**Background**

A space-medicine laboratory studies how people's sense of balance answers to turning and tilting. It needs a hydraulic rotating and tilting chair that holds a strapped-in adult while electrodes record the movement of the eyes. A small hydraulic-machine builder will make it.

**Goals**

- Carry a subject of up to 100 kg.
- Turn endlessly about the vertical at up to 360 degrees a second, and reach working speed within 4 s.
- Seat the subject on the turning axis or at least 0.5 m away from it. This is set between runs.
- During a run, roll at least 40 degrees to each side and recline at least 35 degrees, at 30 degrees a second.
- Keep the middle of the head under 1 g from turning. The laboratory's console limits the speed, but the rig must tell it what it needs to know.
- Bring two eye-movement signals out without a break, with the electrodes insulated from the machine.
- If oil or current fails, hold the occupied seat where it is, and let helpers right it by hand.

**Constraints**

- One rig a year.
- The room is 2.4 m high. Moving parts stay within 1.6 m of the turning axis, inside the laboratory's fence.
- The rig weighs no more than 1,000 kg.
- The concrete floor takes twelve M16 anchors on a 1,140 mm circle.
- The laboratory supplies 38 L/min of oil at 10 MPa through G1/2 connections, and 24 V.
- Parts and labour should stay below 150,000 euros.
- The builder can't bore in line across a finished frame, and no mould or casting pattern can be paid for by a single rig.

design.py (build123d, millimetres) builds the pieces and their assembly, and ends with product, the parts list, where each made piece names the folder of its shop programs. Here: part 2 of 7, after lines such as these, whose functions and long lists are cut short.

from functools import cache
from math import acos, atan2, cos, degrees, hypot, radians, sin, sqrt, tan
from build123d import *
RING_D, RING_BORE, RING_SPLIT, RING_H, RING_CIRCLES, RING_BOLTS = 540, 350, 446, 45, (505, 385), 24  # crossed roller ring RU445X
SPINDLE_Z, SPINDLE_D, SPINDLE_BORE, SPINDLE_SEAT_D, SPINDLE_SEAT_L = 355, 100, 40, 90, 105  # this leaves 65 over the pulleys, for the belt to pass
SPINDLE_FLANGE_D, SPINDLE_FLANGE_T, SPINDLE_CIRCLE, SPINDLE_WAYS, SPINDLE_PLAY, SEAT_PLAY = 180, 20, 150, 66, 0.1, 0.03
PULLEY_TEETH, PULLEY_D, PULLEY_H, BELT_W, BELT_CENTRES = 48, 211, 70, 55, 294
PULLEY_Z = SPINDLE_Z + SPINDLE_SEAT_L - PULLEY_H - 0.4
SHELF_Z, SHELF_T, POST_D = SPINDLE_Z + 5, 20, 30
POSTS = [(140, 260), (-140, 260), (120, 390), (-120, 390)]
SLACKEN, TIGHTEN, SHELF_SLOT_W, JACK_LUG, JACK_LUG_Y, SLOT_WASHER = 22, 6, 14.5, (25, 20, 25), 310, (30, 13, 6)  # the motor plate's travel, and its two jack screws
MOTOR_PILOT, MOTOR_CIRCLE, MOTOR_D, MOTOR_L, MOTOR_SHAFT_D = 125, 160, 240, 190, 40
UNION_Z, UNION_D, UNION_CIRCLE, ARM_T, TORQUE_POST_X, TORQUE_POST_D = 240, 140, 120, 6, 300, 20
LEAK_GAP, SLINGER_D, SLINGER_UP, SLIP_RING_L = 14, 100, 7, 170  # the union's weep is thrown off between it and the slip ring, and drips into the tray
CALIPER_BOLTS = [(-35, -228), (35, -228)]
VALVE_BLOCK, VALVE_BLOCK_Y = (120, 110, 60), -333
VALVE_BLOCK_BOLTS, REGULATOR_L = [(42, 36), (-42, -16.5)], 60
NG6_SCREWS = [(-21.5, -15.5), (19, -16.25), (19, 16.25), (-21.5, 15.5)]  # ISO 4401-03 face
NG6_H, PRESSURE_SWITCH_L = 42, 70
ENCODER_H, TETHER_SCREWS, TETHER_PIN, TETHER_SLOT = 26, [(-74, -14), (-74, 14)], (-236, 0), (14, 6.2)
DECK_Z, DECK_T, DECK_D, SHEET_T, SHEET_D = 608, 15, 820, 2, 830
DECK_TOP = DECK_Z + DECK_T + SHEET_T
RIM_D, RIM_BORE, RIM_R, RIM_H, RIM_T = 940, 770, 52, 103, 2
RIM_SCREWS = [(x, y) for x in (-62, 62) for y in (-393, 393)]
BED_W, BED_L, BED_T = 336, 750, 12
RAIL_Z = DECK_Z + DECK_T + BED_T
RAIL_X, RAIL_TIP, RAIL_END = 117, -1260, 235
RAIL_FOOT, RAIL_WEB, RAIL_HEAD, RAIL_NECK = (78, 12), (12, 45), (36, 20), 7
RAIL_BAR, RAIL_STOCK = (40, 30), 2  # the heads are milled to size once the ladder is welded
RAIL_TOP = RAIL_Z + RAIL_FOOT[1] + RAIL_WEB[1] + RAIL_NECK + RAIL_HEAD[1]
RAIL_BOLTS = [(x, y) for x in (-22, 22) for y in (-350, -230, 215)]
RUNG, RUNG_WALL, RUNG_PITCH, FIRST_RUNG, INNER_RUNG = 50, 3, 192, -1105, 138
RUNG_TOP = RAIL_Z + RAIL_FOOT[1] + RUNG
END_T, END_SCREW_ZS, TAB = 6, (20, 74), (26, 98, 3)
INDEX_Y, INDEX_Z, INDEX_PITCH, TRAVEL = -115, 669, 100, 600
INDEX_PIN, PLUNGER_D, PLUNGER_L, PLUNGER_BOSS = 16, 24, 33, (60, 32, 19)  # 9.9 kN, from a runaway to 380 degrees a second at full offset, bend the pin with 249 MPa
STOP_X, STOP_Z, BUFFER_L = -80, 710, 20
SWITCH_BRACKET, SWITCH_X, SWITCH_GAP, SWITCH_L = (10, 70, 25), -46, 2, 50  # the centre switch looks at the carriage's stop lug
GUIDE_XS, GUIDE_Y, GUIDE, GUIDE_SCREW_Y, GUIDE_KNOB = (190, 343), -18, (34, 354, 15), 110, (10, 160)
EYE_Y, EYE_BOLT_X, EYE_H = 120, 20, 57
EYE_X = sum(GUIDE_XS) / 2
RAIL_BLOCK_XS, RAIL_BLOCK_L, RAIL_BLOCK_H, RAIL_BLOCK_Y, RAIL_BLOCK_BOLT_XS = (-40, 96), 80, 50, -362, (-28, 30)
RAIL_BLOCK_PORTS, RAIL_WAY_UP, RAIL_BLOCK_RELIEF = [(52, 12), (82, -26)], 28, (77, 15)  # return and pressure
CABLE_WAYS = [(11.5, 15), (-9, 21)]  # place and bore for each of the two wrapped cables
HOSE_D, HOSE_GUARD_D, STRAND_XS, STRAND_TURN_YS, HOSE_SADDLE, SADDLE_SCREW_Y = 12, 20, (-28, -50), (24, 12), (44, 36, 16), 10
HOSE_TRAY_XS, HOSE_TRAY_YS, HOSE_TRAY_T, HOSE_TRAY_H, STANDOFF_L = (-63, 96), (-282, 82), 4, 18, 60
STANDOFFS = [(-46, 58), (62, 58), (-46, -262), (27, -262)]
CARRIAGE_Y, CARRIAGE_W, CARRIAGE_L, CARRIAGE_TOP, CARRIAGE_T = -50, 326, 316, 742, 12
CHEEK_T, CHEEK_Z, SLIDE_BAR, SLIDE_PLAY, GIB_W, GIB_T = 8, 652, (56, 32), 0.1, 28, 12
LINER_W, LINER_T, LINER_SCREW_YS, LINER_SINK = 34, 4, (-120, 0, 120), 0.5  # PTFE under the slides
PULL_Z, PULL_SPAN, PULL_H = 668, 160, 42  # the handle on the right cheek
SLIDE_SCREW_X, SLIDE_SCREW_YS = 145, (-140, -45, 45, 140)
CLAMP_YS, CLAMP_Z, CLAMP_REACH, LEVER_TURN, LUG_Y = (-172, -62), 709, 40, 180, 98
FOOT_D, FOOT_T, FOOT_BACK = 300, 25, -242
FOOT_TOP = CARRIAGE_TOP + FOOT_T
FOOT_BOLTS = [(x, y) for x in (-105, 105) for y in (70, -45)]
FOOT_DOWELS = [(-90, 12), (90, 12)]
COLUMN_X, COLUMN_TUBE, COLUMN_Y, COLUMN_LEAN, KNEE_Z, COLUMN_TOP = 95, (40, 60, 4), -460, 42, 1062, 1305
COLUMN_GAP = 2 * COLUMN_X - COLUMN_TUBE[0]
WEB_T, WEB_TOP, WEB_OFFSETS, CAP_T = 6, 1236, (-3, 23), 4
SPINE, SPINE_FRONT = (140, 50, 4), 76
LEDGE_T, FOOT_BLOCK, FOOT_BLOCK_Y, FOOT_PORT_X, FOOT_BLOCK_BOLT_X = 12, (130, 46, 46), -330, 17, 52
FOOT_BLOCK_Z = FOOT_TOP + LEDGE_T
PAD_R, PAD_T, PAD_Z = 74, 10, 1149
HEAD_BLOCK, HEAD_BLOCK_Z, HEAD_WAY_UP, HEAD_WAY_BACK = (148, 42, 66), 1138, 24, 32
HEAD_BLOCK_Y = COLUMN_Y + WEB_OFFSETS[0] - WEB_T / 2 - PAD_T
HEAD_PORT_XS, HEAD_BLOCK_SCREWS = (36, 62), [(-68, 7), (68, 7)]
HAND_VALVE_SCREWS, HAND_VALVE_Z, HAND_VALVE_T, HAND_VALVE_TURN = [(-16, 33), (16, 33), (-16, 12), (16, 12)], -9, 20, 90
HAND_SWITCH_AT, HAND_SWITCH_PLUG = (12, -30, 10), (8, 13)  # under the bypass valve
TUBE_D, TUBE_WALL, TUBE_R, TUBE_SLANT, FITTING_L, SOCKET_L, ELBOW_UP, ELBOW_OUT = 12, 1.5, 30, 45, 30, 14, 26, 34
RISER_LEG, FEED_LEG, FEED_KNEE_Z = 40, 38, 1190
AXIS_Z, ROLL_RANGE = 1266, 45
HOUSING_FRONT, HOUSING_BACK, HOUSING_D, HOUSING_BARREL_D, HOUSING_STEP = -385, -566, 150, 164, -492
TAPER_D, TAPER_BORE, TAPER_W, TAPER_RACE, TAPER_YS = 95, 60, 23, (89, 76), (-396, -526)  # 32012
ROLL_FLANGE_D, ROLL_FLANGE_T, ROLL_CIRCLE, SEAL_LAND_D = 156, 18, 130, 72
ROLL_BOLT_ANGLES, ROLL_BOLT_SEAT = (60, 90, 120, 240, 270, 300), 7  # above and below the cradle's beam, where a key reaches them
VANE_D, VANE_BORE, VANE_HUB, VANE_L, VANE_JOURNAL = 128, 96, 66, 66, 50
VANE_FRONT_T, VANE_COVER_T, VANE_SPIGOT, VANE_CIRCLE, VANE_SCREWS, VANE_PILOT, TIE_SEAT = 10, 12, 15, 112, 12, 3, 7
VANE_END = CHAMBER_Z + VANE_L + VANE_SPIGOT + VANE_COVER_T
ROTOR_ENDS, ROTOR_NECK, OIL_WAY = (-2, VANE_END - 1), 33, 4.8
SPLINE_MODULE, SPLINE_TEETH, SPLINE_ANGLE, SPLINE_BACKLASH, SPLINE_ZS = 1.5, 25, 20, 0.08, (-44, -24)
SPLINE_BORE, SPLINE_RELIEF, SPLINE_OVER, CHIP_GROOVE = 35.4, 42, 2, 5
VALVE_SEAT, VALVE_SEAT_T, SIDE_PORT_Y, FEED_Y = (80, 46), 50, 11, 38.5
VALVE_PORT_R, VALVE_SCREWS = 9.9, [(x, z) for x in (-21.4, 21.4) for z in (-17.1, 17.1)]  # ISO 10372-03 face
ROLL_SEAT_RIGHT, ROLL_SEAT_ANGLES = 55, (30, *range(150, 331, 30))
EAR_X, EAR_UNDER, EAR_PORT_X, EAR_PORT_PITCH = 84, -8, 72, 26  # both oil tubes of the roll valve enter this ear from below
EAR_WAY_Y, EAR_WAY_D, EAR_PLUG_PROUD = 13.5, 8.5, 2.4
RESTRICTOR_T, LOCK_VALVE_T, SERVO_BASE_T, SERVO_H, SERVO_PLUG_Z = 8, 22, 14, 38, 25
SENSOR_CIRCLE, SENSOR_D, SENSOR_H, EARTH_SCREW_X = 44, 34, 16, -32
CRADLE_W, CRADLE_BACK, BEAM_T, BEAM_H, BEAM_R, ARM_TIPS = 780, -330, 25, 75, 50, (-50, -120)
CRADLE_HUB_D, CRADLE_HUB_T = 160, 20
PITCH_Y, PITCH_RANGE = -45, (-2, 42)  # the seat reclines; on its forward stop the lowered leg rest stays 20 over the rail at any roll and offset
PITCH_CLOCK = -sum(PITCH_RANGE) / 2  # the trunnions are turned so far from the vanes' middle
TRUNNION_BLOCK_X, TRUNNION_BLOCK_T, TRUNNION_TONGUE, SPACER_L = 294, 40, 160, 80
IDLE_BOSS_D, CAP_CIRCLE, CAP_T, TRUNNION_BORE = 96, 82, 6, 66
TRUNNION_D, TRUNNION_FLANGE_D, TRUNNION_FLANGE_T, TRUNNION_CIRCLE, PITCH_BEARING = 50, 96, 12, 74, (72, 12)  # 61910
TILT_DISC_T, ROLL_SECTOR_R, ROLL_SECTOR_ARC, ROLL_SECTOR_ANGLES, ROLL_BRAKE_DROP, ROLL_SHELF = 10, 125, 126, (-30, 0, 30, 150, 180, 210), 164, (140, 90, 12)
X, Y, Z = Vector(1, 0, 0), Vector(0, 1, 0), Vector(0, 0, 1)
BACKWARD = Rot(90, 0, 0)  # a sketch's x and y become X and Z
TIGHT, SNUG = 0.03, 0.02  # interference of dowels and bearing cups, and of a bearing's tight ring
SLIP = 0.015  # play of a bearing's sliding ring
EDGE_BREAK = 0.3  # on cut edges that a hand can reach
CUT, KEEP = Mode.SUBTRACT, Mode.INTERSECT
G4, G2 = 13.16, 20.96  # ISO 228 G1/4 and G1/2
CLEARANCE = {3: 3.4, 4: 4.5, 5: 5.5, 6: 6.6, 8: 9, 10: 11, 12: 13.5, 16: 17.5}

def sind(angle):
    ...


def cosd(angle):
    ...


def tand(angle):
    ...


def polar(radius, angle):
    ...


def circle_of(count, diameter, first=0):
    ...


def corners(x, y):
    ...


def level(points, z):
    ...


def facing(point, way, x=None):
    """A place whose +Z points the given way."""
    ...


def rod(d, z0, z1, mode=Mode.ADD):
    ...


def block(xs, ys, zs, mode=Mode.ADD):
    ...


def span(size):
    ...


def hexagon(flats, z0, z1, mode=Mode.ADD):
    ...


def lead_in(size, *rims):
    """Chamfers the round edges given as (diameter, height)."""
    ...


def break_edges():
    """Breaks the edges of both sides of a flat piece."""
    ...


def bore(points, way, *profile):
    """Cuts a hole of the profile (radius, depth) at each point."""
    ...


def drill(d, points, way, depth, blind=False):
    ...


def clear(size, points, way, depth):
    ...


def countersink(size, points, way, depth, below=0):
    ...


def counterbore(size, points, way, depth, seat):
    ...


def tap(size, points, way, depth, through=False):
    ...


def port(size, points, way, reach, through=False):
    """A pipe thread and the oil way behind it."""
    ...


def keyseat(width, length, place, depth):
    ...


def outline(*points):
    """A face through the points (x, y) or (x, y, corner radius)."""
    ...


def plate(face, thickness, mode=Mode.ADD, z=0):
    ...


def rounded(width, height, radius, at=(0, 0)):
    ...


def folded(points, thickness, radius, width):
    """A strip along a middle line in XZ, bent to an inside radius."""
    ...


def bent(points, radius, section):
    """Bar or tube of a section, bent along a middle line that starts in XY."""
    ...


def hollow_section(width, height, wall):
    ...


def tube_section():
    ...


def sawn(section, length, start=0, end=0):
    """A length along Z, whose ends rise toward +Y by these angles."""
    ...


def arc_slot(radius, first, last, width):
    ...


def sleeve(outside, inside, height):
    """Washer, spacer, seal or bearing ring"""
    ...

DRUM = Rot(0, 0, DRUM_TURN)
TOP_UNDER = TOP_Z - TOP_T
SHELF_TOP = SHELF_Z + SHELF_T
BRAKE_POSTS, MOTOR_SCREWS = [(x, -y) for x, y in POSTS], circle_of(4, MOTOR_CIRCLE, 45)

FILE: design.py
@cache
def make_motor_plate():
    with BuildPart() as shelf:
        plate(outline((-165, 200, 20), (165, 200, 20), (165, 320, 20), (142, 434, 20), (-142, 434, 20), (-165, 320, 20)), SHELF_T)
        with BuildSketch():
            with Locations(*[(x, y + (SLACKEN - TIGHTEN) / 2) for x, y in POSTS]):
                SlotCenterToCenter(SLACKEN + TIGHTEN, SHELF_SLOT_W, rotation=90)
        extrude(amount=SHELF_T, mode=CUT)
        with Locations((0, BELT_CENTRES)):
            rod(MOTOR_PILOT + 0.5, 0, SHELF_T, CUT)
            clear(12, level(MOTOR_SCREWS, 0), Z, SHELF_T)
    return shelf.part


JACK_LUGS = [DRUM * facing((x, JACK_LUG_Y - JACK_LUG[1] / 2, SHELF_TOP + JACK_LUG[2] / 2), Y, X) for x, _ in POSTS[:2]]
JACK_TIP = POSTS[0][1] + POST_D / 2 - JACK_LUG_Y + JACK_LUG[1] / 2


@cache
def make_jack_lug():
    """Its screw bears on a shelf post, tensions the belt and then backs the motor plate."""
    with BuildPart() as lug:
        block(span(JACK_LUG[0]), span(JACK_LUG[2]), (0, JACK_LUG[1]))
        tap(10, [(0, 0, 0)], Z, JACK_LUG[1], through=True)
    return lug.part


@cache
def make_brake_plate():
    with BuildPart() as shelf:
        plate(outline((-162, -202, 20), (162, -202, 20), (162, -300, 20), (138, -412, 20), (-138, -412, 20), (-162, -300, 20)), SHELF_T)
        clear(12, level(BRAKE_POSTS, 0), Z, SHELF_T)
        tap(12, level(CALIPER_BOLTS, 0), Z, SHELF_T, through=True)
        tap(8, [(x, y + VALVE_BLOCK_Y, 0) for x, y in VALVE_BLOCK_BOLTS], Z, SHELF_T, through=True)
    return shelf.part


MOTOR_KEY, MOTOR_KEY_Z, MOTOR_SHAFT_END = (12, 8, 50), 72, PULLEY_Z + PULLEY_H - SHELF_Z - 0.5
TAIL_D, TAIL_FLAT, TAIL_L, TACHO_ROTOR = 12, 5, 25, (30, 42)  # the motor's second shaft end, which carries the tachometer's rotor
MOTOR_VALVE_SCREWS, TACHO_SCREWS = corners(32, 32), circle_of(3, 76)
MOTOR_VALVE_HOLES = [(MOTOR_D / 2, x, y - 110) for x, y in MOTOR_VALVE_SCREWS]
MOTOR_VALVE_T, MOTOR_VALVE_PORTS, MOTOR_DRAIN = 66, [(-16, -42, 16), (16, -42, 50)], (-60, 30, -MOTOR_L)


@cache
def motor():
    with BuildPart() as case:
        rod(190, -MOTOR_L, 0)
        with Locations(*[Rot(0, 0, 72 * k) * facing((0, 0, -110), X) for k in range(1, 5)]):
            rod(84, 0, MOTOR_D / 2)
        block((0, MOTOR_D / 2), span(84), (-152, -68))
        rod(MOTOR_PILOT, 0, 10)
        rod(50.2, -60, 10, CUT)
        rod(TAIL_D + 0.2, -MOTOR_L, 0, CUT)
        tap(12, level(MOTOR_SCREWS, 0), -Z, 22, through=True)
        tap(8, MOTOR_VALVE_HOLES, -X, 16, through=True)
        tap(5, level(TACHO_SCREWS, -MOTOR_L), Z, 10, through=True)
        port(G4, [MOTOR_DRAIN], Z, 20)
    return case.part


@cache
def motor_shaft():
    with BuildPart() as shaft:
        rod(50, -59.8, PULLEY_Z - SHELF_Z)
        rod(MOTOR_SHAFT_D, 0, MOTOR_SHAFT_END)
        rod(TAIL_D, -MOTOR_L - TAIL_L, 0)
        block((TAIL_FLAT, TAIL_D), span(TAIL_D), (-MOTOR_L - TAIL_L, -MOTOR_L), CUT)
        tap(5, [(0, 0, -MOTOR_L - TAIL_L)], Z, 12, through=True)
        keyseat(MOTOR_KEY[0], MOTOR_KEY[2], facing((0, MOTOR_SHAFT_D / 2, MOTOR_KEY_Z), Y, Z), 5)
    return shaft.part


@cache
def motor_valve():
    with BuildPart() as valve:
        block(span(84), span(84), (0, MOTOR_VALVE_T))
        block(span(44), span(70), (MOTOR_VALVE_T, MOTOR_VALVE_T + 45))
        clear(8, level(MOTOR_VALVE_SCREWS, 0), Z, MOTOR_VALVE_T)
        port(G2, MOTOR_VALVE_PORTS, Y, 30)
    return valve.part


@cache
def tachometer():
    with BuildPart() as case:
        rod(90, 0, 6)
        rod(60, 0, 70)
        rod(TACHO_ROTOR[0] + 0.6, 0, TACHO_ROTOR[1] + 2, CUT)
        rod(12, 0, 70, CUT)
        clear(5, level(TACHO_SCREWS, 0), Z, 6)
    return case.part


@cache
def tachometer_rotor():
    with BuildPart() as rotor:
        rod(TACHO_ROTOR[0], 2, TACHO_ROTOR[1])
        rod(TAIL_D + 0.02, 0, TAIL_L, CUT)
        block((TAIL_FLAT + 0.01, TAIL_D), span(TAIL_D), (2, TAIL_L))
        clear(5, [(0, 0, 0)], Z, TACHO_ROTOR[1])
    return rotor.part


UNION_H, ENCODER_SET = SPINDLE_Z - UNION_Z, (SPINDLE_D / 2 + 8, 0, -6.5)
UNION_PORTS, UNION_SCREWS = [(-66, 0, 30), (-66, 0, 72)], circle_of(4, UNION_CIRCLE, 45)


@cache
def union_rotor():
    with BuildPart() as rotor:
        rod(90, 2, UNION_H)
        rod(120, UNION_H - 12, UNION_H)
        rod(30, 0, UNION_H, CUT)
        for (x, y), (_, _, z) in zip(circle_of(2, SPINDLE_WAYS, 180), UNION_PORTS):
            add(Pos(0, 0, z - 5) * sleeve(92, 80, 10), mode=CUT)
            drill(9, [(x, y, UNION_H)], -Z, UNION_H - z + 6, blind=True)
            drill(7, [(x, y, z)], (x, y, 0), 12)
        counterbore(8, level(circle_of(4, SPINDLE_WAYS, 45), 2), Z, UNION_H, 15)
    return rotor.part


@cache
def union_housing():
    with BuildPart() as housing:
        rod(UNION_D, 0, UNION_H - 12.2)
        rod(90.1, 0, UNION_H, CUT)
        block((-UNION_D, -66), span(60), (0, UNION_H), CUT)
        port(G4, UNION_PORTS, X, 24, through=True)
        tap(6, level(UNION_SCREWS, 0), Z, 14, through=True)
    return housing.part


@cache
def make_torque_arm():
    with BuildPart() as arm:
        rod(UNION_D, 0, ARM_T)
        plate(outline((0, -45), (TORQUE_POST_X + 25, -24, 6), (TORQUE_POST_X + 25, 24, 6), (0, 45)), ARM_T)
        rod(94, 0, ARM_T, CUT)
        plate(rounded(32, TORQUE_POST_D + 0.4, 8, (TORQUE_POST_X, 0)), ARM_T, CUT)
        clear(6, level(UNION_SCREWS, 0), Z, ARM_T)
    return arm.part


TORQUE_POST_L, SLIP_RING_Z = TOP_UNDER - UNION_Z + 30, UNION_Z - ARM_T - LEAK_GAP
SLINGER_TOP, SLIP_RING_STUB = UNION_Z + 2 - SLIP_RING_Z, 22


@cache
def make_torque_post():
    """A tommy bar unscrews it from below, to let the belt by."""
    with BuildPart() as post:
        rod(TORQUE_POST_D, -TORQUE_POST_L, 0)
        tap(12, [(0, 0, 0)], -Z, 24)
        drill(6.5, [(0, -TORQUE_POST_D / 2, 12 - TORQUE_POST_L)], Y, TORQUE_POST_D)
    return post.part


@cache
def slip_ring_stator():
    with BuildPart() as case:
        rod(UNION_D, -8, 0)
        rod(100, -SLIP_RING_L, 0)
        rod(70, 0, SLINGER_UP - 2)
        rod(60.4, 10 - SLIP_RING_L, SLINGER_UP, CUT)
        clear(6, level(UNION_SCREWS, 0), -Z, 8)
    return case.part


@cache
def slip_ring_rotor():
    top = SLINGER_TOP + SLIP_RING_STUB
    with BuildPart() as rotor:
        rod(60, 10.2 - SLIP_RING_L, SLINGER_UP)
        rod(30, 0, top)  # M30 x 1.5 into the union
        rod(22, top - 10, top, CUT)
    return rotor.part


@cache
def make_oil_slinger():
    """Clamped on the slip ring's stub; its skirt hangs over the neck of the slip ring's case."""
    with BuildPart() as slinger:
        rod(SLINGER_D, SLINGER_UP - 4, SLINGER_UP + 3)
        rod(44, SLINGER_UP, SLINGER_TOP)
        rod(SLINGER_D - 6, 0, SLINGER_UP, CUT)
        rod(30.1, 0, SLINGER_TOP, CUT)
        lead_in(0.5, (30.1, SLINGER_UP))
        lead_in(2, (SLINGER_D, SLINGER_UP + 3))
    return slinger.part


@cache
def make_slip_ring_spacer():
    return sleeve(14, CLEARANCE[6], LEAK_GAP)


@cache
def encoder_stator():
    with BuildPart() as case:
        rod(170, 0, ENCODER_H)
        rod(116.4, 0, ENCODER_H, CUT)
        rod(128.4, 7.9, ENCODER_H - 7.9, CUT)
        tap(5, level(TETHER_SCREWS, 0), Z, 12, through=True)
    return case.part


@cache
def encoder_rotor():
    with BuildPart() as hub:
        rod(116, -12, ENCODER_H)
        rod(128, 8, ENCODER_H - 8)
        rod(SPINDLE_D, -12, ENCODER_H, CUT)
        tap(5, [ENCODER_SET], -X, 9, through=True)
    return hub.part


@cache
def make_encoder_tether():
    """Its slot rides on a shoulder screw: the encoder follows the spindle's run-out, and can't turn."""
    tip = TETHER_PIN[0] - TETHER_SLOT[0]
    with BuildPart() as strip:
        plate(outline((-64, -24, 4), (-64, 24, 4), (tip, 10, 4), (tip, -10, 4)), 1)
        clear(5, level(TETHER_SCREWS, 0), Z, 1)
        keyseat(TETHER_SLOT[1], TETHER_SLOT[0], Pos(*TETHER_PIN, 1), 1)
    return strip.part


VALVE_BLOCK_LARGE = [((0, 55, 18), Y), ((0, -55, 18), -Y), ((60, 0, 42), X), ((60, -33, 18), X)]  # supply, tank, to and from the motor
VALVE_BLOCK_SMALL = [((-60, 0, 42), -X), ((-60, -33, 18), -X), ((30, -55, 42), -Y)]  # to and from the union, brake release
VALVE_BLOCK_SWITCH = ((-30, -55, 42), -Y)  # reads the pressure behind both enabling valves


@cache
def make_valve_block():
    w, length, h = VALVE_BLOCK
    with BuildPart() as body:
        plate(rounded(w, length, 3), h)
        for (point, out), reach in zip(VALVE_BLOCK_LARGE, (47, 47, w / 2 + 1, w / 2 - 4)):
            port(G2, [point], -out, reach)
        for (point, out), reach in zip([*VALVE_BLOCK_SMALL, VALVE_BLOCK_SWITCH], (w / 2, w / 2 - 3, 56, 56)):
            port(G4, [point], -out, reach)
        drill(6.5, [(0, 10.4, 0), (0, -10.4, 0)], Z, 18, blind=True)
        drill(6.5, [(-8.8, 0, 0)], Z, 42, blind=True)
        tap(5, level(NG6_SCREWS, 0), Z, 9)
        counterbore(8, level(VALVE_BLOCK_BOLTS, 0), Z, h, 9)
    return body.part


@cache
def flow_regulator():
    """20 L/min hold a runaway of the table to 380 degrees a second."""
    with BuildPart() as body:
        rod(G2, -14, 0)
        hexagon(27, 0, REGULATOR_L)
        rod(11, -14, REGULATOR_L, CUT)
        port(G2, [(0, 0, REGULATOR_L)], -Z, 24, through=True)
    return body.part


def ng6_valve(side):
    """Its solenoid points to this side along X, and the switch that reads its spool to the other."""
    block((-32, 30), span(46), (-NG6_H, 0))
    with Locations(facing((0, 0, -22), side * X)):
        rod(40, 30, 92)
        rod(18, -60, -30)
    clear(5, level(NG6_SCREWS, 0), -Z, NG6_H)


@cache
def enable_valve():
    with BuildPart() as valve:
        ng6_valve(1)
        block((45, 75), span(28), (-70, -38))
    return valve.part


@cache
def second_enable_valve():
    """A sandwich plate in series with the enabling valve: either of them alone shuts off the pump and vents the machine."""
    with BuildPart() as valve:
        ng6_valve(-1)
        block((-75, -45), (14, 48), (-36, -8))
    return valve.part


@cache
def pressure_switch():
    with BuildPart() as switch:
        rod(G4, -11, 0)
        hexagon(22, 0, 12)
        rod(21, 12, PRESSURE_SWITCH_L - 14)
        rod(14, 12, PRESSURE_SWITCH_L)
    return switch.part


# ---- Turntable and rail

ALL_RAIL_BOLTS = [(side * RAIL_X + x, y) for side in (-1, 1) for x, y in RAIL_BOLTS]
GUIDES = [Pos(side * x, GUIDE_Y, DECK_TOP) * Rot(0, 0, 180 * ((side > 0) == (x == GUIDE_XS[1]))) for side in (-1, 1) for x in GUIDE_XS]
GUIDE_SCREWS = [tuple((at * Pos(-6, y)).position)[:2] for at in GUIDES for y in (-GUIDE_SCREW_Y, GUIDE_SCREW_Y)]
GUIDE_KNOBS, GUIDE_STOPS = [[((at * Pos(GUIDE_KNOB[0], 0)).position.X, GUIDE_Y + y) for at in GUIDES] for y in (GUIDE_KNOB[1], -GUIDE_KNOB[1])]
EYE_BOLTS = [(side * EYE_X + x, EYE_Y) for side in (-1, 1) for x in (-EYE_BOLT_X, EYE_BOLT_X)]
RAIL_BLOCK_BOLTS = [(x, RAIL_BLOCK_Y) for x in RAIL_BLOCK_BOLT_XS]
END_SCREWS = [(x, z) for x in (-RAIL_X, RAIL_X) for z in END_SCREW_ZS]
STOP_YS = (LUG_Y - TRAVEL - 2 * BUFFER_L, LUG_Y + 2 * BUFFER_L)


@cache
def make_deck():
    with BuildPart() as deck:
        rod(DECK_D, 0, DECK_T - RIM_T)
        rod(RIM_BORE - 1, 0, DECK_T)
        rod(SPINDLE_D + 0.4, 0, DECK_T, CUT)
        tap(12, level(circle_of(RING_BOLTS, RING_CIRCLES[1], 7.5), 0), Z, DECK_T, through=True)
        clear(10, level(ALL_RAIL_BOLTS, 0), Z, DECK_T)
        clear(8, level(EYE_BOLTS, 0), Z, DECK_T)
        tap(8, level(GUIDE_SCREWS, 0), Z, DECK_T, through=True)
        tap(5, level(RIM_SCREWS, 0), Z, DECK_T, through=True)
    return deck.part


@cache
def make_rim():
    with BuildPart() as rim:
        rod(RIM_D, -RIM_H, 0)
        fillet(rim.edges().sort_by(Axis.Z)[-1], RIM_R)
        offset(amount=-RIM_T, openings=rim.faces().sort_by(Axis.Z)[0])
        rod(RIM_BORE, -RIM_T, 0, CUT)
        chamfer(rim.edges().group_by(Axis.Z)[0], EDGE_BREAK)
        lead_in(0.2, (RIM_BORE, 0))
        clear(5, level(RIM_SCREWS, 0), -Z, RIM_T)
    return rim.part


@cache
def make_deck_sheet():
    with BuildPart() as sheet:
        rod(SHEET_D, 0, SHEET_T)
        block((-SHEET_D, BED_W / 2 + 0.5), span(SHEET_D), (0, SHEET_T), CUT)
        break_edges()
        clear(8, [(x, y, 0) for x, y in GUIDE_SCREWS + EYE_BOLTS if x > 0], Z, SHEET_T)
    return sheet.part


@cache
def make_bed_plate():
    with BuildPart() as bed:
        plate(rounded(BED_W, BED_L, 5), BED_T)
        break_edges()
        rod(SPINDLE_D + 1, 0, BED_T, CUT)
        clear(10, level(ALL_RAIL_BOLTS, 0), Z, BED_T)
        tap(8, level(RAIL_BLOCK_BOLTS, 0), Z, BED_T, through=True)
        tap(4, level(STANDOFFS, 0), Z, BED_T, through=True)
    return bed.part


@cache
def make_rail_foot():
    with BuildPart() as foot:
        block(span(RAIL_FOOT[0]), (RAIL_TIP, RAIL_END), (0, RAIL_FOOT[1]))
        tap(10, level(RAIL_BOLTS, 0), Z, RAIL_FOOT[1], through=True)
    return foot.part


@cache
def make_rail_web():
    with BuildPart() as web:
        block((RAIL_TIP, RAIL_END), (0, RAIL_WEB[1]), span(RAIL_WEB[0]))
        holes = [(INDEX_Y - k * INDEX_PITCH, INDEX_Z - RAIL_Z - RAIL_FOOT[1]) for k in range(TRAVEL // INDEX_PITCH + 1)]
        drill(INDEX_PIN + 1, level(holes, RAIL_WEB[0] / 2), -Z, RAIL_WEB[0])
        break_edges()
        tap(6, [(RAIL_TIP, END_SCREW_ZS[0] - RAIL_FOOT[1], 0)], X, 14)
    return web.part


def rail_head(stock):
    with BuildPart() as head:
        block(span(RAIL_HEAD[0] + 2 * stock), (RAIL_TIP, RAIL_END), (-RAIL_HEAD[1] - stock, stock and RAIL_BAR[1] - RAIL_HEAD[1] - RAIL_NECK))
        block(span(RAIL_WEB[0]), (RAIL_TIP, RAIL_END), (-RAIL_HEAD[1] - RAIL_NECK, 0))
        tap(6, [(0, RAIL_TIP, RAIL_Z + END_SCREW_ZS[1] - RAIL_TOP)], Y, 14)
    return head.part


@cache
def rail_head_blank():
    """As it is welded on."""
    return rail_head(RAIL_STOCK)


@cache
def make_rail_head():
    return rail_head(0)


RUNG_L = 2 * RAIL_X - RAIL_WEB[0]


@cache
def make_cross_member():
    with BuildPart() as rung:
        plate(hollow_section(RUNG, RUNG, RUNG_WALL), RUNG_L, z=-RUNG_L / 2)
    return rung.part


@cache
def make_end_plate():
    outer, inner, toe, top = RAIL_X + RAIL_HEAD[0] / 2, RAIL_X - RAIL_HEAD[0] / 2, RAIL_X + RAIL_FOOT[0] / 2, RAIL_TOP - RAIL_Z
    half = [(inner - 6, 5), (inner, 0), (toe, 0), (toe, 6), (outer, 18, 16), (outer, top, 5), (inner, top, 5), (inner - 4, 50, 26)]
    with BuildPart() as end:
        plate(outline(*half, *[(-p[0], *p[1:]) for p in half[::-1]]), END_T)
        break_edges()
        clear(6, level(END_SCREWS, 0), Z, END_T)
    return end.part


@cache
def make_end_tab():
    with BuildPart() as tab:
        plate(rounded(TAB[0], TAB[1], 2, (0, 12 - TAB[1] / 2)), TAB[2])
        clear(6, [(0, 0, 0)], Z, TAB[2])
    return tab.part


@cache
def make_stop_block():
    with BuildPart() as stop:
        block(span(30), span(20), (0, 25))
        tap(6, [(0, -10, STOP_Z - RUNG_TOP)], Y, 20, through=True)
    return stop.part


@cache
def buffer(d, length, size):
    with BuildPart() as part:
        rod(d, 0, length)
        fillet(part.edges().sort_by(Axis.Z)[-1], 4)
        rod(size, -16, 0)
    return part.part


SWITCH_Z, SWITCH_FACE = RUNG_TOP + SWITCH_BRACKET[2] / 2 + 2, STOP_X + 12.5 + SWITCH_GAP
CENTRE_SWITCH = facing((SWITCH_FACE, LUG_Y, SWITCH_Z), X, Y)


@cache
def make_switch_bracket():
    t, length, h = SWITCH_BRACKET
    with BuildPart() as bracket:
        block(span(t), (LUG_Y - 14, LUG_Y - 14 + length), (0, h))
        drill(12.5, [(t / 2, LUG_Y, SWITCH_Z - RUNG_TOP)], -X, t)
    return bracket.part


@cache
def proximity_switch():
    with BuildPart() as switch:
        rod(12, 0, SWITCH_L)
        rod(8, SWITCH_L, SWITCH_L + 8)
    return switch.part


@cache
def make_guide_bar():
    w, length, h = GUIDE
    with BuildPart() as bar:
        block(span(w), span(length), (0, h))
        break_edges()
        block((w / 2 - 13, w / 2), span(length), (0, 9), CUT)  # for an instrument tray, which the thumb screw clamps
        countersink(8, [(-6, y, h) for y in (-GUIDE_SCREW_Y, GUIDE_SCREW_Y)], -Z, h)
        tap(6, [(GUIDE_KNOB[0], y, h) for y in span(2 * GUIDE_KNOB[1])], -Z, h, through=True)
    return bar.part


@cache
def make_eye_bar():
    with BuildPart() as bar:
        block(span(GUIDE_XS[1] - GUIDE_XS[0] - GUIDE[0] - 1), span(30), (0, GUIDE[2]))
        clear(8, [(-EYE_BOLT_X, 0, 0), (EYE_BOLT_X, 0, 0)], Z, GUIDE[2])
    return bar.part


@cache
def make_lifting_eye():
    with BuildPart() as eye:
        plate(outline((-31, 0), (31, 0), (30, EYE_H, 10), (-30, EYE_H, 10)), 25, z=-12.5)
        drill(32, [(0, 32, 12.5)], -Z, 25)
        tap(8, [(-EYE_BOLT_X, 0, 0), (EYE_BOLT_X, 0, 0)], Y, 16)
        tap(6, [(0, EYE_H, 0)], -Y, 10, through=True)
    return eye.part


@cache
def make_rail_block():
    (left, right), length, h = RAIL_BLOCK_XS, RAIL_BLOCK_L, RAIL_BLOCK_H
    with BuildPart() as body:
        plate(rounded(right - left, length, 3, ((left + right) / 2, 0)), h)
        block((RAIL_BLOCK_RELIEF[0], right), span(length), (0, RAIL_BLOCK_RELIEF[1]), CUT)
        for x, y in RAIL_BLOCK_PORTS:
            port(G4, [(x, length / 2, RAIL_WAY_UP)], -Y, length / 2 - y + 5)
            port(G4, [(x, y, h)], -Z, h - RAIL_WAY_UP + 5)
        for x, d in CABLE_WAYS:
            drill(d, [(x, -length / 2, h / 2)], Y, length)
        counterbore(8, [(x, 0, h) for x in RAIL_BLOCK_BOLT_XS], -Z, h, 9)
    return body.part


@cache
def make_hose_tray():
    left, right, middle = HOSE_TRAY_XS[0] + HOSE_TRAY_T / 2, HOSE_TRAY_XS[1] - HOSE_TRAY_T / 2, HOSE_TRAY_T / 2
    with BuildPart() as tray:
        folded([(left, HOSE_TRAY_H), (left, middle), (right, middle), (right, HOSE_TRAY_H)], HOSE_TRAY_T, HOSE_TRAY_T, HOSE_TRAY_YS[1] - HOSE_TRAY_YS[0])
        countersink(4, [(x, y - sum(HOSE_TRAY_YS) / 2, HOSE_TRAY_T) for x, y in STANDOFFS], -Z, HOSE_TRAY_T)
    return tray.part


@cache
def standoff():
    with BuildPart() as part:
        hexagon(8, 0, STANDOFF_L)
        rod(4, -8, 0)
        tap(4, [(0, 0, STANDOFF_L)], -Z, 10)
    return part.part


# ---- Carriage and pedestal

CARRIAGE_UNDER, CHEEK_X = CARRIAGE_TOP - CARRIAGE_T, CARRIAGE_W / 2 - CHEEK_T
HEAD_SIDE, GIB_TOP = RAIL_X + RAIL_HEAD[0] / 2, RAIL_TOP - RAIL_HEAD[1] - SLIDE_PLAY
SLIDE_SIDE = CHEEK_X - 0.5
SLIDES = [Pos(0, CARRIAGE_Y) * Rot(0, 0, turn) for turn in (0, 180)]
SLIDE_SCREWS = [(side * SLIDE_SCREW_X, y) for side in (-1, 1) for y in SLIDE_SCREW_YS]
CLAMPS = [facing((-CARRIAGE_W / 2 - 4, y, CLAMP_Z), -X, (0, 0.6, 0.8)) for y in CLAMP_YS]
CLAMP_SHANK = CARRIAGE_W / 2 + 4 - HEAD_SIDE
PLUNGER, PLUNGER_LIFT = facing((-CARRIAGE_W / 2, INDEX_Y, INDEX_Z), -X, Y), 12
COLUMN_L = (KNEE_Z - FOOT_TOP) / cosd(COLUMN_LEAN)
COLUMN_FOOT_Y = COLUMN_Y + (KNEE_Z - FOOT_TOP) * tand(COLUMN_LEAN)
WEBS = [facing((0, COLUMN_Y + offset, WEB_TOP), Y, -Z) for offset in WEB_OFFSETS]
SPINE_Z = FOOT_TOP + SPINE[1] / 2
SPINE_BACK = COLUMN_FOOT_Y + (WEB_OFFSETS[1] + WEB_T / 2) / cosd(COLUMN_LEAN) - SPINE[1] / 2 * tand(COLUMN_LEAN)
FOOT_BLOCK_AT = Pos(0, FOOT_BLOCK_Y, FOOT_BLOCK_Z)
HEAD_BLOCK_AT = Pos(0, HEAD_BLOCK_Y, HEAD_BLOCK_Z) * BACKWARD
HAND_VALVE = HEAD_BLOCK_AT * Pos(0, 0, HEAD_BLOCK[2])

HAND_SPINDLE = HAND_VALVE * Pos(0, HAND_VALVE_Z, HAND_VALVE_T) * Rot(0, 0, 182)
JUNCTION_AT = Pos(0, -40, FOOT_TOP + SPINE[1])
JUNCTION, JUNCTION_X, JUNCTION_SCREWS = (56, 190, 36), 38, [(38, -103), (38, 103)]
JUNCTION_PLUGS = [(-79, 26), (-50, 22), *[(-25 + 21 * k, 15) for k in range(6)]]  # place along the side, diameter
JUNCTION_TOP_YS = (79, 55)  # the plugs of the index pin's and the bypass valve's switches
PULL_AT = facing((CARRIAGE_W / 2, CARRIAGE_Y, PULL_Z), X, Y)
SADDLE_AT = Pos(sum(STRAND_XS) / 2, CARRIAGE_Y - (CARRIAGE_L - HOSE_SADDLE[1]) / 2, CARRIAGE_UNDER)
SADDLE_SCREWS, SADDLE_GRIP = [(0, y) for y in span(2 * SADDLE_SCREW_Y)], HOSE_D - 0.5


@cache
def make_carriage_plate():
    with BuildPart() as top:
        block(span(CARRIAGE_W), span(CARRIAGE_L), (0, CARRIAGE_T))
        break_edges()
        countersink(8, level(SLIDE_SCREWS, CARRIAGE_T), -Z, CARRIAGE_T)
        tap(10, level(FOOT_BOLTS, 0), Z, CARRIAGE_T, through=True)
        drill(8 - TIGHT, level(FOOT_DOWELS, 0), Z, CARRIAGE_T)
        tap(5, [(SADDLE_AT.position.X, SADDLE_AT.position.Y - CARRIAGE_Y + y, 0) for _, y in SADDLE_SCREWS], Z, CARRIAGE_T, through=True)
    return top.part


@cache
def make_hose_saddle():
    """Grips both hoses under the carriage's plate."""
    w, length, h = HOSE_SADDLE
    with BuildPart() as saddle:
        plate(rounded(w, length, 3), h, z=-h)
        with Locations(*[(x, 0) for x in span(STRAND_XS[0] - STRAND_XS[1])]):
            block(span(HOSE_D), span(length), (-SADDLE_GRIP, 0), CUT)
        countersink(5, level(SADDLE_SCREWS, -h), Z, h)
    return saddle.part


def carriage_cheek(left):
    with BuildPart() as cheek:
        block((CARRIAGE_Y - CARRIAGE_L / 2, CARRIAGE_Y + CARRIAGE_L / 2), (CHEEK_Z, CARRIAGE_UNDER), (0, CHEEK_T))
        break_edges()
        if left:
            drill(12.5, [(y, CLAMP_Z, 0) for y in CLAMP_YS], Z, CHEEK_T)
            drill(PLUNGER_D + 1, [(INDEX_Y, INDEX_Z, 0)], Z, CHEEK_T)
        else:
            tap(6, [(CARRIAGE_Y + y, PULL_Z, 0) for y in span(PULL_SPAN)], Z, CHEEK_T, through=True)
    return cheek.part


@cache
def make_left_cheek():
    return carriage_cheek(True)


@cache
def make_right_cheek():
    return carriage_cheek(False)


@cache
def pull_handle():
    with BuildPart() as handle:
        plate(rounded(PULL_SPAN + 20, 20, 6), PULL_H)
        block(span(PULL_SPAN - 24), span(20), (0, PULL_H - 14), CUT)
        counterbore(6, [(x, 0, PULL_H) for x in span(PULL_SPAN)], -Z, PULL_H, PULL_H - 12)
    return handle.part


@cache
def make_plunger_boss():
    length, h, t = PLUNGER_BOSS
    with BuildPart() as boss:
        block(span(length), span(h), (0, t))
        tap(PLUNGER_D, [(0, 0, t)], -Z, t, through=True)  # M24 x 2
    return boss.part


@cache
def make_slide():
    with BuildPart() as slide:
        block((SLIDE_SIDE - SLIDE_BAR[0], SLIDE_SIDE), span(CARRIAGE_L - 4), (GIB_TOP, CARRIAGE_UNDER))
        block((0, HEAD_SIDE + SLIDE_PLAY), span(CARRIAGE_L), (GIB_TOP, RAIL_TOP + LINER_T), CUT)
        clear(8, [(SLIDE_SCREW_X, y, GIB_TOP) for y in SLIDE_SCREW_YS], Z, CARRIAGE_UNDER - GIB_TOP)
        tap(10, [(SLIDE_SIDE, CARRIAGE_Y - y, CLAMP_Z) for y in CLAMP_YS], -X, 20, through=True)
        tap(4, [(RAIL_X, y, CARRIAGE_UNDER) for y in LINER_SCREW_YS], -Z, SLIDE_BAR[1], through=True)
    return slide.part


@cache
def make_slide_liner():
    with BuildPart() as liner:
        plate(rounded(LINER_W, CARRIAGE_L - 4, 2), LINER_T)
        countersink(4, [(0, y, 0) for y in LINER_SCREW_YS], Z, LINER_T, LINER_SINK)
    return liner.part


@cache
def make_gib():
    with BuildPart() as gib:
        block((SLIDE_SIDE - GIB_W, SLIDE_SIDE), span(CARRIAGE_L - 4), (GIB_TOP - GIB_T, GIB_TOP))
        tap(8, [(SLIDE_SCREW_X, y, GIB_TOP) for y in SLIDE_SCREW_YS], -Z, GIB_T, through=True)
    return gib.part


@cache
def make_stop_lug():
    with BuildPart() as lug:
        block(span(25), span(20), (RUNG_TOP + 4 - CARRIAGE_UNDER, 0))
    return lug.part


@cache
def plunger_body():
    with BuildPart() as body:
        rod(PLUNGER_D, -PLUNGER_L, 0)
        hexagon(27, 0, 10)
        rod(26, 10, 24)
        with Locations(facing((0, 0, 18), X)):
            rod(8, 9, 22)  # plug of the switch that closes when the pin is home
        rod(INDEX_PIN + 0.1, -PLUNGER_L, 24, CUT)
        rod(20.2, 0, 6 + PLUNGER_LIFT, CUT)
    return body.part


@cache
def plunger_pin():
    with BuildPart() as part:
        rod(INDEX_PIN, RAIL_X - 3 - CARRIAGE_W / 2, 26)
        rod(20, 0, 6)
        rod(28, 26, 42)
        fillet(part.edges().sort_by(Axis.Z)[-1], 4)
    return part.part


@cache
def make_pedestal_foot():
    half = COLUMN_X + COLUMN_TUBE[0] / 2 + 4
    with BuildPart() as foot:
        rod(FOOT_D, 0, FOOT_T)
        plate(rounded(2 * half, 120, 6, (0, FOOT_BACK - CARRIAGE_Y + 60)), FOOT_T)
        break_edges()
        clear(10, level(FOOT_BOLTS, 0), Z, FOOT_T)
        drill(8, level(FOOT_DOWELS, 0), Z, FOOT_T)
    return foot.part


@cache
def make_lower_post():
    with BuildPart() as post:
        sawn(hollow_section(*COLUMN_TUBE), COLUMN_L, -COLUMN_LEAN, -COLUMN_LEAN / 2)
    return post.part


@cache
def make_upper_post():
    with BuildPart() as post:
        sawn(hollow_section(*COLUMN_TUBE), COLUMN_TOP - CAP_T - KNEE_Z, COLUMN_LEAN / 2)
        drill(3.5, [(0, -COLUMN_TUBE[1] / 2, z) for z in (60, 170)], Y, COLUMN_TUBE[2])  # vents for welding
    return post.part


@cache
def make_post_cap():
    with BuildPart() as cap:
        plate(rounded(*COLUMN_TUBE[:2], 1.5 * COLUMN_TUBE[2]), CAP_T)
    return cap.part


def column_web(offset):
    knee = WEB_TOP - KNEE_Z - offset * tand(COLUMN_LEAN / 2)
    foot = WEB_TOP - FOOT_TOP - WEB_T / 2 * sind(COLUMN_LEAN)
    with BuildPart() as web:
        folded([(0, 0), (knee, 0), (foot, (foot - knee) * tand(COLUMN_LEAN))], WEB_T, 8, COLUMN_GAP)
        with Locations((WEB_TOP - AXIS_Z, 0)):
            rod(HOUSING_D + 0.1, -WEB_T, WEB_T, CUT)
    return web.part


@cache
def make_rear_web():
    return column_web(WEB_OFFSETS[0])


@cache
def make_front_web():
    return column_web(WEB_OFFSETS[1])


@cache
def make_spine():
    with BuildPart() as spine:
        sawn(hollow_section(*SPINE), SPINE_FRONT - SPINE_BACK, COLUMN_LEAN)
        tap(4, [(x, -SPINE[1] / 2, JUNCTION_AT.position.Y + y - SPINE_BACK) for x, y in JUNCTION_SCREWS], Y, SPINE[2], through=True)
    return spine.part


@cache
def make_spine_cap():
    with BuildPart() as cap:
        plate(rounded(*SPINE[:2], 1.5 * SPINE[2]), CAP_T)
    return cap.part


@cache
def junction_box():
    """With its plugs in place."""
    w, length, h = JUNCTION
    with BuildPart() as box:
        plate(rounded(22, length + 28, 4, (JUNCTION_X, 0)), 3)
        plate(rounded(w, length, 5, (JUNCTION_X, 0)), h)
        sockets = [(facing((JUNCTION_X + w / 2, y, h / 2), X), d) for y, d in JUNCTION_PLUGS] + [(Pos(JUNCTION_X, y, h), 15) for y in JUNCTION_TOP_YS]
        for at, d in sockets:
            with Locations(at):
                rod(d - 3, 0, 8)
                rod(d, 4, 16)
                rod(d - 2, 16, 28)
        clear(4, level(JUNCTION_SCREWS, 0), Z, 3)
    return box.part


@cache
def make_ledge():
    with BuildPart() as ledge:
        plate(outline((-68, 112), (68, 112), (68, -FOOT_BLOCK[1] / 2, 4), (-68, -FOOT_BLOCK[1] / 2, 4)), LEDGE_T)
        tap(8, [(-FOOT_BLOCK_BOLT_X, 0, 0), (FOOT_BLOCK_BOLT_X, 0, 0)], Z, LEDGE_T, through=True)
    return ledge.part


FOOT_WAY_Z = 17


@cache
def make_foot_manifold():
    w, length, h = FOOT_BLOCK
    with BuildPart() as body:
        plate(rounded(w, length, 3), h)
        port(G4, [(x, 0, h) for x in (-FOOT_PORT_X, FOOT_PORT_X)], -Z, h - FOOT_WAY_Z + 5)
        port(G4, [(FOOT_PORT_X, -length / 2, FOOT_WAY_Z)], Y, length / 2 + 5)
        for side in (-1, 1):  # the front port feeds the roll brake
            port(G4, [(-FOOT_PORT_X, side * length / 2, FOOT_WAY_Z)], -side * Y, length / 2, through=True)
        clear(8, [(-FOOT_BLOCK_BOLT_X, 0, 0), (FOOT_BLOCK_BOLT_X, 0, 0)], Z, h)
    return body.part


@cache
def make_manifold_pad():
    with BuildPart() as pad:
        with Locations((0, PAD_Z - HEAD_BLOCK_Z)):
            rod(2 * PAD_R, 0, PAD_T)
        block(span(200), (HEAD_BLOCK[1] + 4, 200), (0, PAD_T), CUT)
        tap(6, level(HEAD_BLOCK_SCREWS, 0), Z, PAD_T, through=True)
    return pad.part


@cache
def make_head_manifold():
    """Pressure on the left, return on the right; the hand valve joins the two."""
    w, h, depth = HEAD_BLOCK
    with BuildPart() as body:
        plate(rounded(w, h, 3, (0, h / 2)), depth)
        for side in (-1, 1):
            port(G4, [(side * w / 2, HEAD_WAY_UP, HEAD_WAY_BACK)], -side * X, w / 2 - 5)
            port(G4, [(side * HEAD_PORT_XS[0], 0, HEAD_WAY_BACK)], Y, HEAD_WAY_UP + 5)
            port(G4, [(side * x, HEAD_WAY_UP, depth) for x in HEAD_PORT_XS], -Z, depth - HEAD_WAY_BACK + 5)
            drill(OIL_WAY, [(side * 10, HEAD_WAY_UP, depth)], -Z, depth - HEAD_WAY_BACK + 5, blind=True)
        clear(6, level(HEAD_BLOCK_SCREWS, 0), Z, depth)
        tap(5, level(HAND_VALVE_SCREWS, depth), -Z, 11)
    return body.part


@cache
def hand_valve():
    with BuildPart() as body:
        plate(rounded(44, 70, 5, (0, 5)), HAND_VALVE_T)
        with Locations(facing(HAND_SWITCH_AT, -Y)):
            rod(HAND_SWITCH_PLUG[0], 0, HAND_SWITCH_PLUG[1])  # plug of the switch that opens as soon as the lever is turned
        counterbore(5, level(HAND_VALVE_SCREWS, HAND_VALVE_T), -Z, HAND_VALVE_T, 5)
        with Locations((0, HAND_VALVE_Z)):
            rod(16.1, 3, HAND_VALVE_T, CUT)
            rod(20.2, 3, 9, CUT)
            add(extrude(Pos(0, 0, HAND_VALVE_T - 4) * arc_slot(13, 182, 182 + HAND_VALVE_TURN, 4), amount=4, dir=Z, mode=Mode.PRIVATE), mode=CUT)
    return body.part


@cache
def hand_valve_lever():
    with BuildPart() as lever:
        rod(34, 0.2, 18)
        fillet(lever.edges().sort_by(Axis.Z)[-1], 4)
        rod(16, 3.2 - HAND_VALVE_T, 1)
        rod(20, 3.2 - HAND_VALVE_T, 8.8 - HAND_VALVE_T)
        rod(9, 18, 20)
        hexagon(4, 17, 20, CUT)
        with Locations((13, 0)):
            rod(4, -3.5, 1)
        with Locations(facing((0, 0, 10), X)):
            rod(9, 0, 90)
            rod(17, 86, 108)
        fillet(lever.edges().sort_by(Axis.X)[-1], 5)
        drill(5, [(99, 0, 20)], -Z, 20)
    return lever.part


RISER_FROM = FOOT_BLOCK_Z + FOOT_BLOCK[2] + FITTING_L - SOCKET_L
RISER_RISE = HEAD_BLOCK_Z - FITTING_L + SOCKET_L - RISER_FROM
RISER_SHIFT = (HEAD_PORT_XS[0] - FOOT_PORT_X, HEAD_BLOCK_Y - HEAD_WAY_BACK - FOOT_BLOCK_Y)
RISER_PATH = [(0, 0), (RISER_LEG, 0), (RISER_LEG + hypot(*RISER_SHIFT) / tand(TUBE_SLANT), hypot(*RISER_SHIFT)), (RISER_RISE, hypot(*RISER_SHIFT))]
RISERS = [facing((side * FOOT_PORT_X, FOOT_BLOCK_Y, RISER_FROM), Z.cross(Vector(side * RISER_SHIFT[0], RISER_SHIFT[1], 0)), Z) for side in (-1, 1)]
EAR_PORTS = [(EAR_PORT_X, EAR_UNDER, VALVE_SEAT_T / 2 - z) for z in span(EAR_PORT_PITCH)]  # pressure and return
FEED_STARTS = [Vector(x, HEAD_BLOCK_Y - HEAD_BLOCK[2] - FITTING_L + SOCKET_L, HEAD_BLOCK_Z + HEAD_WAY_UP) for x in span(2 * HEAD_PORT_XS[0])]


@cache
def make_riser_tube():
    with BuildPart() as tube:
        bent(RISER_PATH, TUBE_R, tube_section())
    return tube.part


def feed_path(k):
    """From the head manifold backward, across under the actuator, and up into the ear of its valve seat."""
    x, up, back = EAR_PORTS[k]
    knee, last = [Vector(x, HOUSING_BACK - VANE_END - back, z) - FEED_STARTS[k] for z in (FEED_KNEE_Z, AXIS_Z + up - FITTING_L + SOCKET_L)]
    return [(0, 0, 0), (0, -FEED_LEG, 0), tuple(knee), tuple(last)]


@cache
def make_pressure_tube():
    with BuildPart() as tube:
        bent(feed_path(0), TUBE_R, tube_section())
    return tube.part


@cache
def make_return_tube():
    with BuildPart() as tube:
        bent(feed_path(1), TUBE_R, tube_section())
    return tube.part


# ---- Roll bearing and vane actuators

ROLL_FLANGE_Y = CRADLE_BACK - CRADLE_HUB_T
HOUSING_L = HOUSING_FRONT - HOUSING_BACK
PITCH_FACE = TRUNNION_BLOCK_X + TRUNNION_BLOCK_T
ROLL_UNIT, PITCH_UNIT = Pos(0, HOUSING_BACK, AXIS_Z) * BACKWARD, facing((PITCH_FACE, PITCH_Y, AXIS_Z), X, -Z)
UNITS = [ROLL_UNIT, PITCH_UNIT]
TIE_SCREWS = circle_of(VANE_SCREWS, VANE_CIRCLE, 15)
VALVE_AT = facing((0, VALVE_SEAT[1], VANE_END + VALVE_SEAT_T / 2), Y, X)
SIDE_PORTS = [((side * VALVE_SEAT[0] / 2, SIDE_PORT_Y, VALVE_SEAT_T / 2 - side * VALVE_PORT_R), side * X) for side in (-1, 1)]  # pressure and return; on both axes P is the port away from the actuator
EAR_PLUGS, ROLL_SEAT_SCREWS = [(EAR_X, EAR_WAY_Y, VALVE_SEAT_T / 2 + z) for z in span(2 * VALVE_PORT_R)], [polar(VANE_CIRCLE / 2, angle) for angle in ROLL_SEAT_ANGLES]
SENSOR_Z = VANE_END + VALVE_SEAT_T
FEEDS = [(-VALVE_PORT_R, FEED_Y), (VALVE_PORT_R, FEED_Y)]
SENSOR_SCREWS, JACKING_HOLES = circle_of(3, SENSOR_CIRCLE, 90), circle_of(2, VANE_CIRCLE, 30)
ROLL_BOLTS, ROLL_SECTOR_SCREWS = [[polar(ROLL_CIRCLE / 2, angle) for angle in angles] for angles in (ROLL_BOLT_ANGLES, ROLL_SECTOR_ANGLES)]
ROTORS = [ROLL_UNIT, PITCH_UNIT * Rot(0, 0, PITCH_CLOCK)]
LOCK_VALVE_AT = VALVE_AT * Pos(0, 0, RESTRICTOR_T)
SERVO_AT = LOCK_VALVE_AT * Pos(0, 0, LOCK_VALVE_T)
LOCKNUT_AT = ROLL_FLANGE_Y - TAPER_YS[1] + TAPER_W
ROLL_THREAD = (LOCKNUT_AT - 2, LOCKNUT_AT + 13)
GREASE_AT = (-HOUSING_BARREL_D / 2, 0, 130)
HALF_TURNS = [Rot(0, 0, 0), Rot(0, 0, 180)]


def on_roll_axis(y):
    return Pos(0, y, AXIS_Z) * BACKWARD


@cache
def make_roll_housing():
    front, back = HOUSING_FRONT - TAPER_YS[0] + TAPER_W, HOUSING_FRONT - TAPER_YS[1]
    with BuildPart() as housing:
        rod(HOUSING_D, 0, HOUSING_L)
        rod(HOUSING_BARREL_D, HOUSING_FRONT - HOUSING_STEP, HOUSING_L)
        rod(86, 0, HOUSING_L, CUT)
        rod(TAPER_D - TIGHT, 0, front, CUT)  # seats for two 32012 cups
        rod(TAPER_D - TIGHT, back, HOUSING_L, CUT)
        lead_in(1, (TAPER_D - TIGHT, 0), (TAPER_D - TIGHT, HOUSING_L), (HOUSING_D, 0))
        lead_in(6, (HOUSING_BARREL_D, HOUSING_L))
        tap(6, level(TIE_SCREWS, HOUSING_L), -Z, 14)
        bore([GREASE_AT], X, (3, 0), (3, 9), (2.5, 9), (2.5, 41))  # M6 for the grease nipple
    return housing.part


SPLINE_D, SPLINE_PITCH_D = SPLINE_MODULE * (SPLINE_TEETH + 2), SPLINE_MODULE * SPLINE_TEETH


def spline_outline(root, tip, backlash=0):
    """Involute teeth between two diameters, the first on +X."""
    base = SPLINE_PITCH_D * cosd(SPLINE_ANGLE)

    def involute(d):
        angle = acos(min(1, base / d))
        return degrees(tan(angle) - angle)

    def flank(d, side):
        return polar(d / 2, side * (90 / SPLINE_TEETH - degrees(backlash / SPLINE_PITCH_D) + involute(SPLINE_PITCH_D) - involute(d)))

    with BuildSketch() as tooth:
        with BuildLine():
            for side in (-1, 1):
                ThreePointArc(*[flank(d, side) for d in (SPLINE_BORE, SPLINE_PITCH_D, tip)])
            RadiusArc(flank(tip, 1), flank(tip, -1), tip / 2)
            Polyline(flank(SPLINE_BORE, 1), (0, 0), flank(SPLINE_BORE, -1))
        make_face()
    with BuildSketch() as face:
        Circle(root / 2)
        with PolarLocations(0, SPLINE_TEETH):
            add(tooth.sketch)
    return face.sketch


def socket_outline():
    return spline_outline(SPLINE_BORE, SPLINE_D + SPLINE_MODULE / 2)


def socket_teeth(z):
    """From where to where a shaft is splined; z is the actuator's mounting face."""
    return z + SPLINE_ZS[0] - SPLINE_OVER, z + SPLINE_ZS[1] + SPLINE_OVER


def spline_socket(z, mouth, broached):
    """The hollow in a shaft's end that takes a vane rotor's spline."""
    low, high = socket_teeth(z)
    rod(SPLINE_BORE, low, high, CUT)
    rod(SPLINE_RELIEF, low - CHIP_GROOVE, low, CUT)
    rod(SPLINE_RELIEF, high, mouth, CUT)
    if broached:
        plate(socket_outline(), high - low, CUT, low)


@cache
def make_roll_shaft(broached=True):
    with BuildPart() as shaft:
        rod(TAPER_BORE - 0.04, -6, 0)
        rod(ROLL_FLANGE_D, 0, ROLL_FLANGE_T)
        rod(SEAL_LAND_D, 0, ROLL_FLANGE_Y - TAPER_YS[0])
        rod(TAPER_BORE + SNUG, 0, ROLL_FLANGE_Y - TAPER_YS[0] + TAPER_W + 2)  # seat for the front 32012 cone
        rod(TAPER_BORE - SLIP, 0, ROLL_THREAD[0] - 4)  # the rear cone slides here, so that the nut sets the preload
        rod(TAPER_BORE - 3, 0, ROLL_THREAD[0])
        rod(TAPER_BORE - SLIP, *ROLL_THREAD)  # M60 x 2 for a KM12 nut
        lead_in(1, (TAPER_BORE - 0.04, -6), (ROLL_FLANGE_D, ROLL_FLANGE_T), (TAPER_BORE - SLIP, ROLL_THREAD[1]))
        spline_socket(ROLL_FLANGE_Y - HOUSING_BACK, ROLL_THREAD[1], broached)
        tap(12, level(ROLL_BOLTS, 0), Z, ROLL_FLANGE_T, through=True)
        tap(8, level(ROLL_SECTOR_SCREWS, 0), Z, ROLL_FLANGE_T, through=True)
    return shaft.part


@cache
def locknut():
    with BuildPart() as part:
        rod(80, 0, 11)
        rod(TAPER_BORE, 0, 11, CUT)
        with PolarLocations(40, 4):
            block(span(6), span(7), (0, 11), CUT)
    return part.part


def roller_cone(play=0, mode=Mode.ADD):
    Cone(TAPER_RACE[0] / 2 + play, TAPER_RACE[1] / 2 + play, TAPER_W, align=(Align.CENTER, Align.CENTER, Align.MIN), mode=mode)


@cache
def bearing_cup():
    with BuildPart() as cup:
        rod(TAPER_D, 0, TAPER_W)
        roller_cone(0.02, CUT)
    return cup.part


@cache
def bearing_cone():
    """With its rollers."""
    with BuildPart() as cone:
        roller_cone()
        rod(TAPER_BORE, 0, TAPER_W, CUT)
    return cone.part


@cache
def pitch_bearing_ring(inner):
    d, width = PITCH_BEARING
    middle = (d + TRUNNION_D) / 2
    with BuildPart() as ring:
        add(sleeve(middle, TRUNNION_D, width) if inner else sleeve(d, middle + 0.1, width))
        with Locations((0, 0, width / 2)):
            Torus(middle / 2, 3 if inner else 3.02, mode=Mode.ADD if inner else CUT)
    return ring.part


def ring_groove(floor, middle, width):
    add(Pos(0, 0, middle - width / 2) * sleeve(VANE_D, floor, width), mode=CUT)
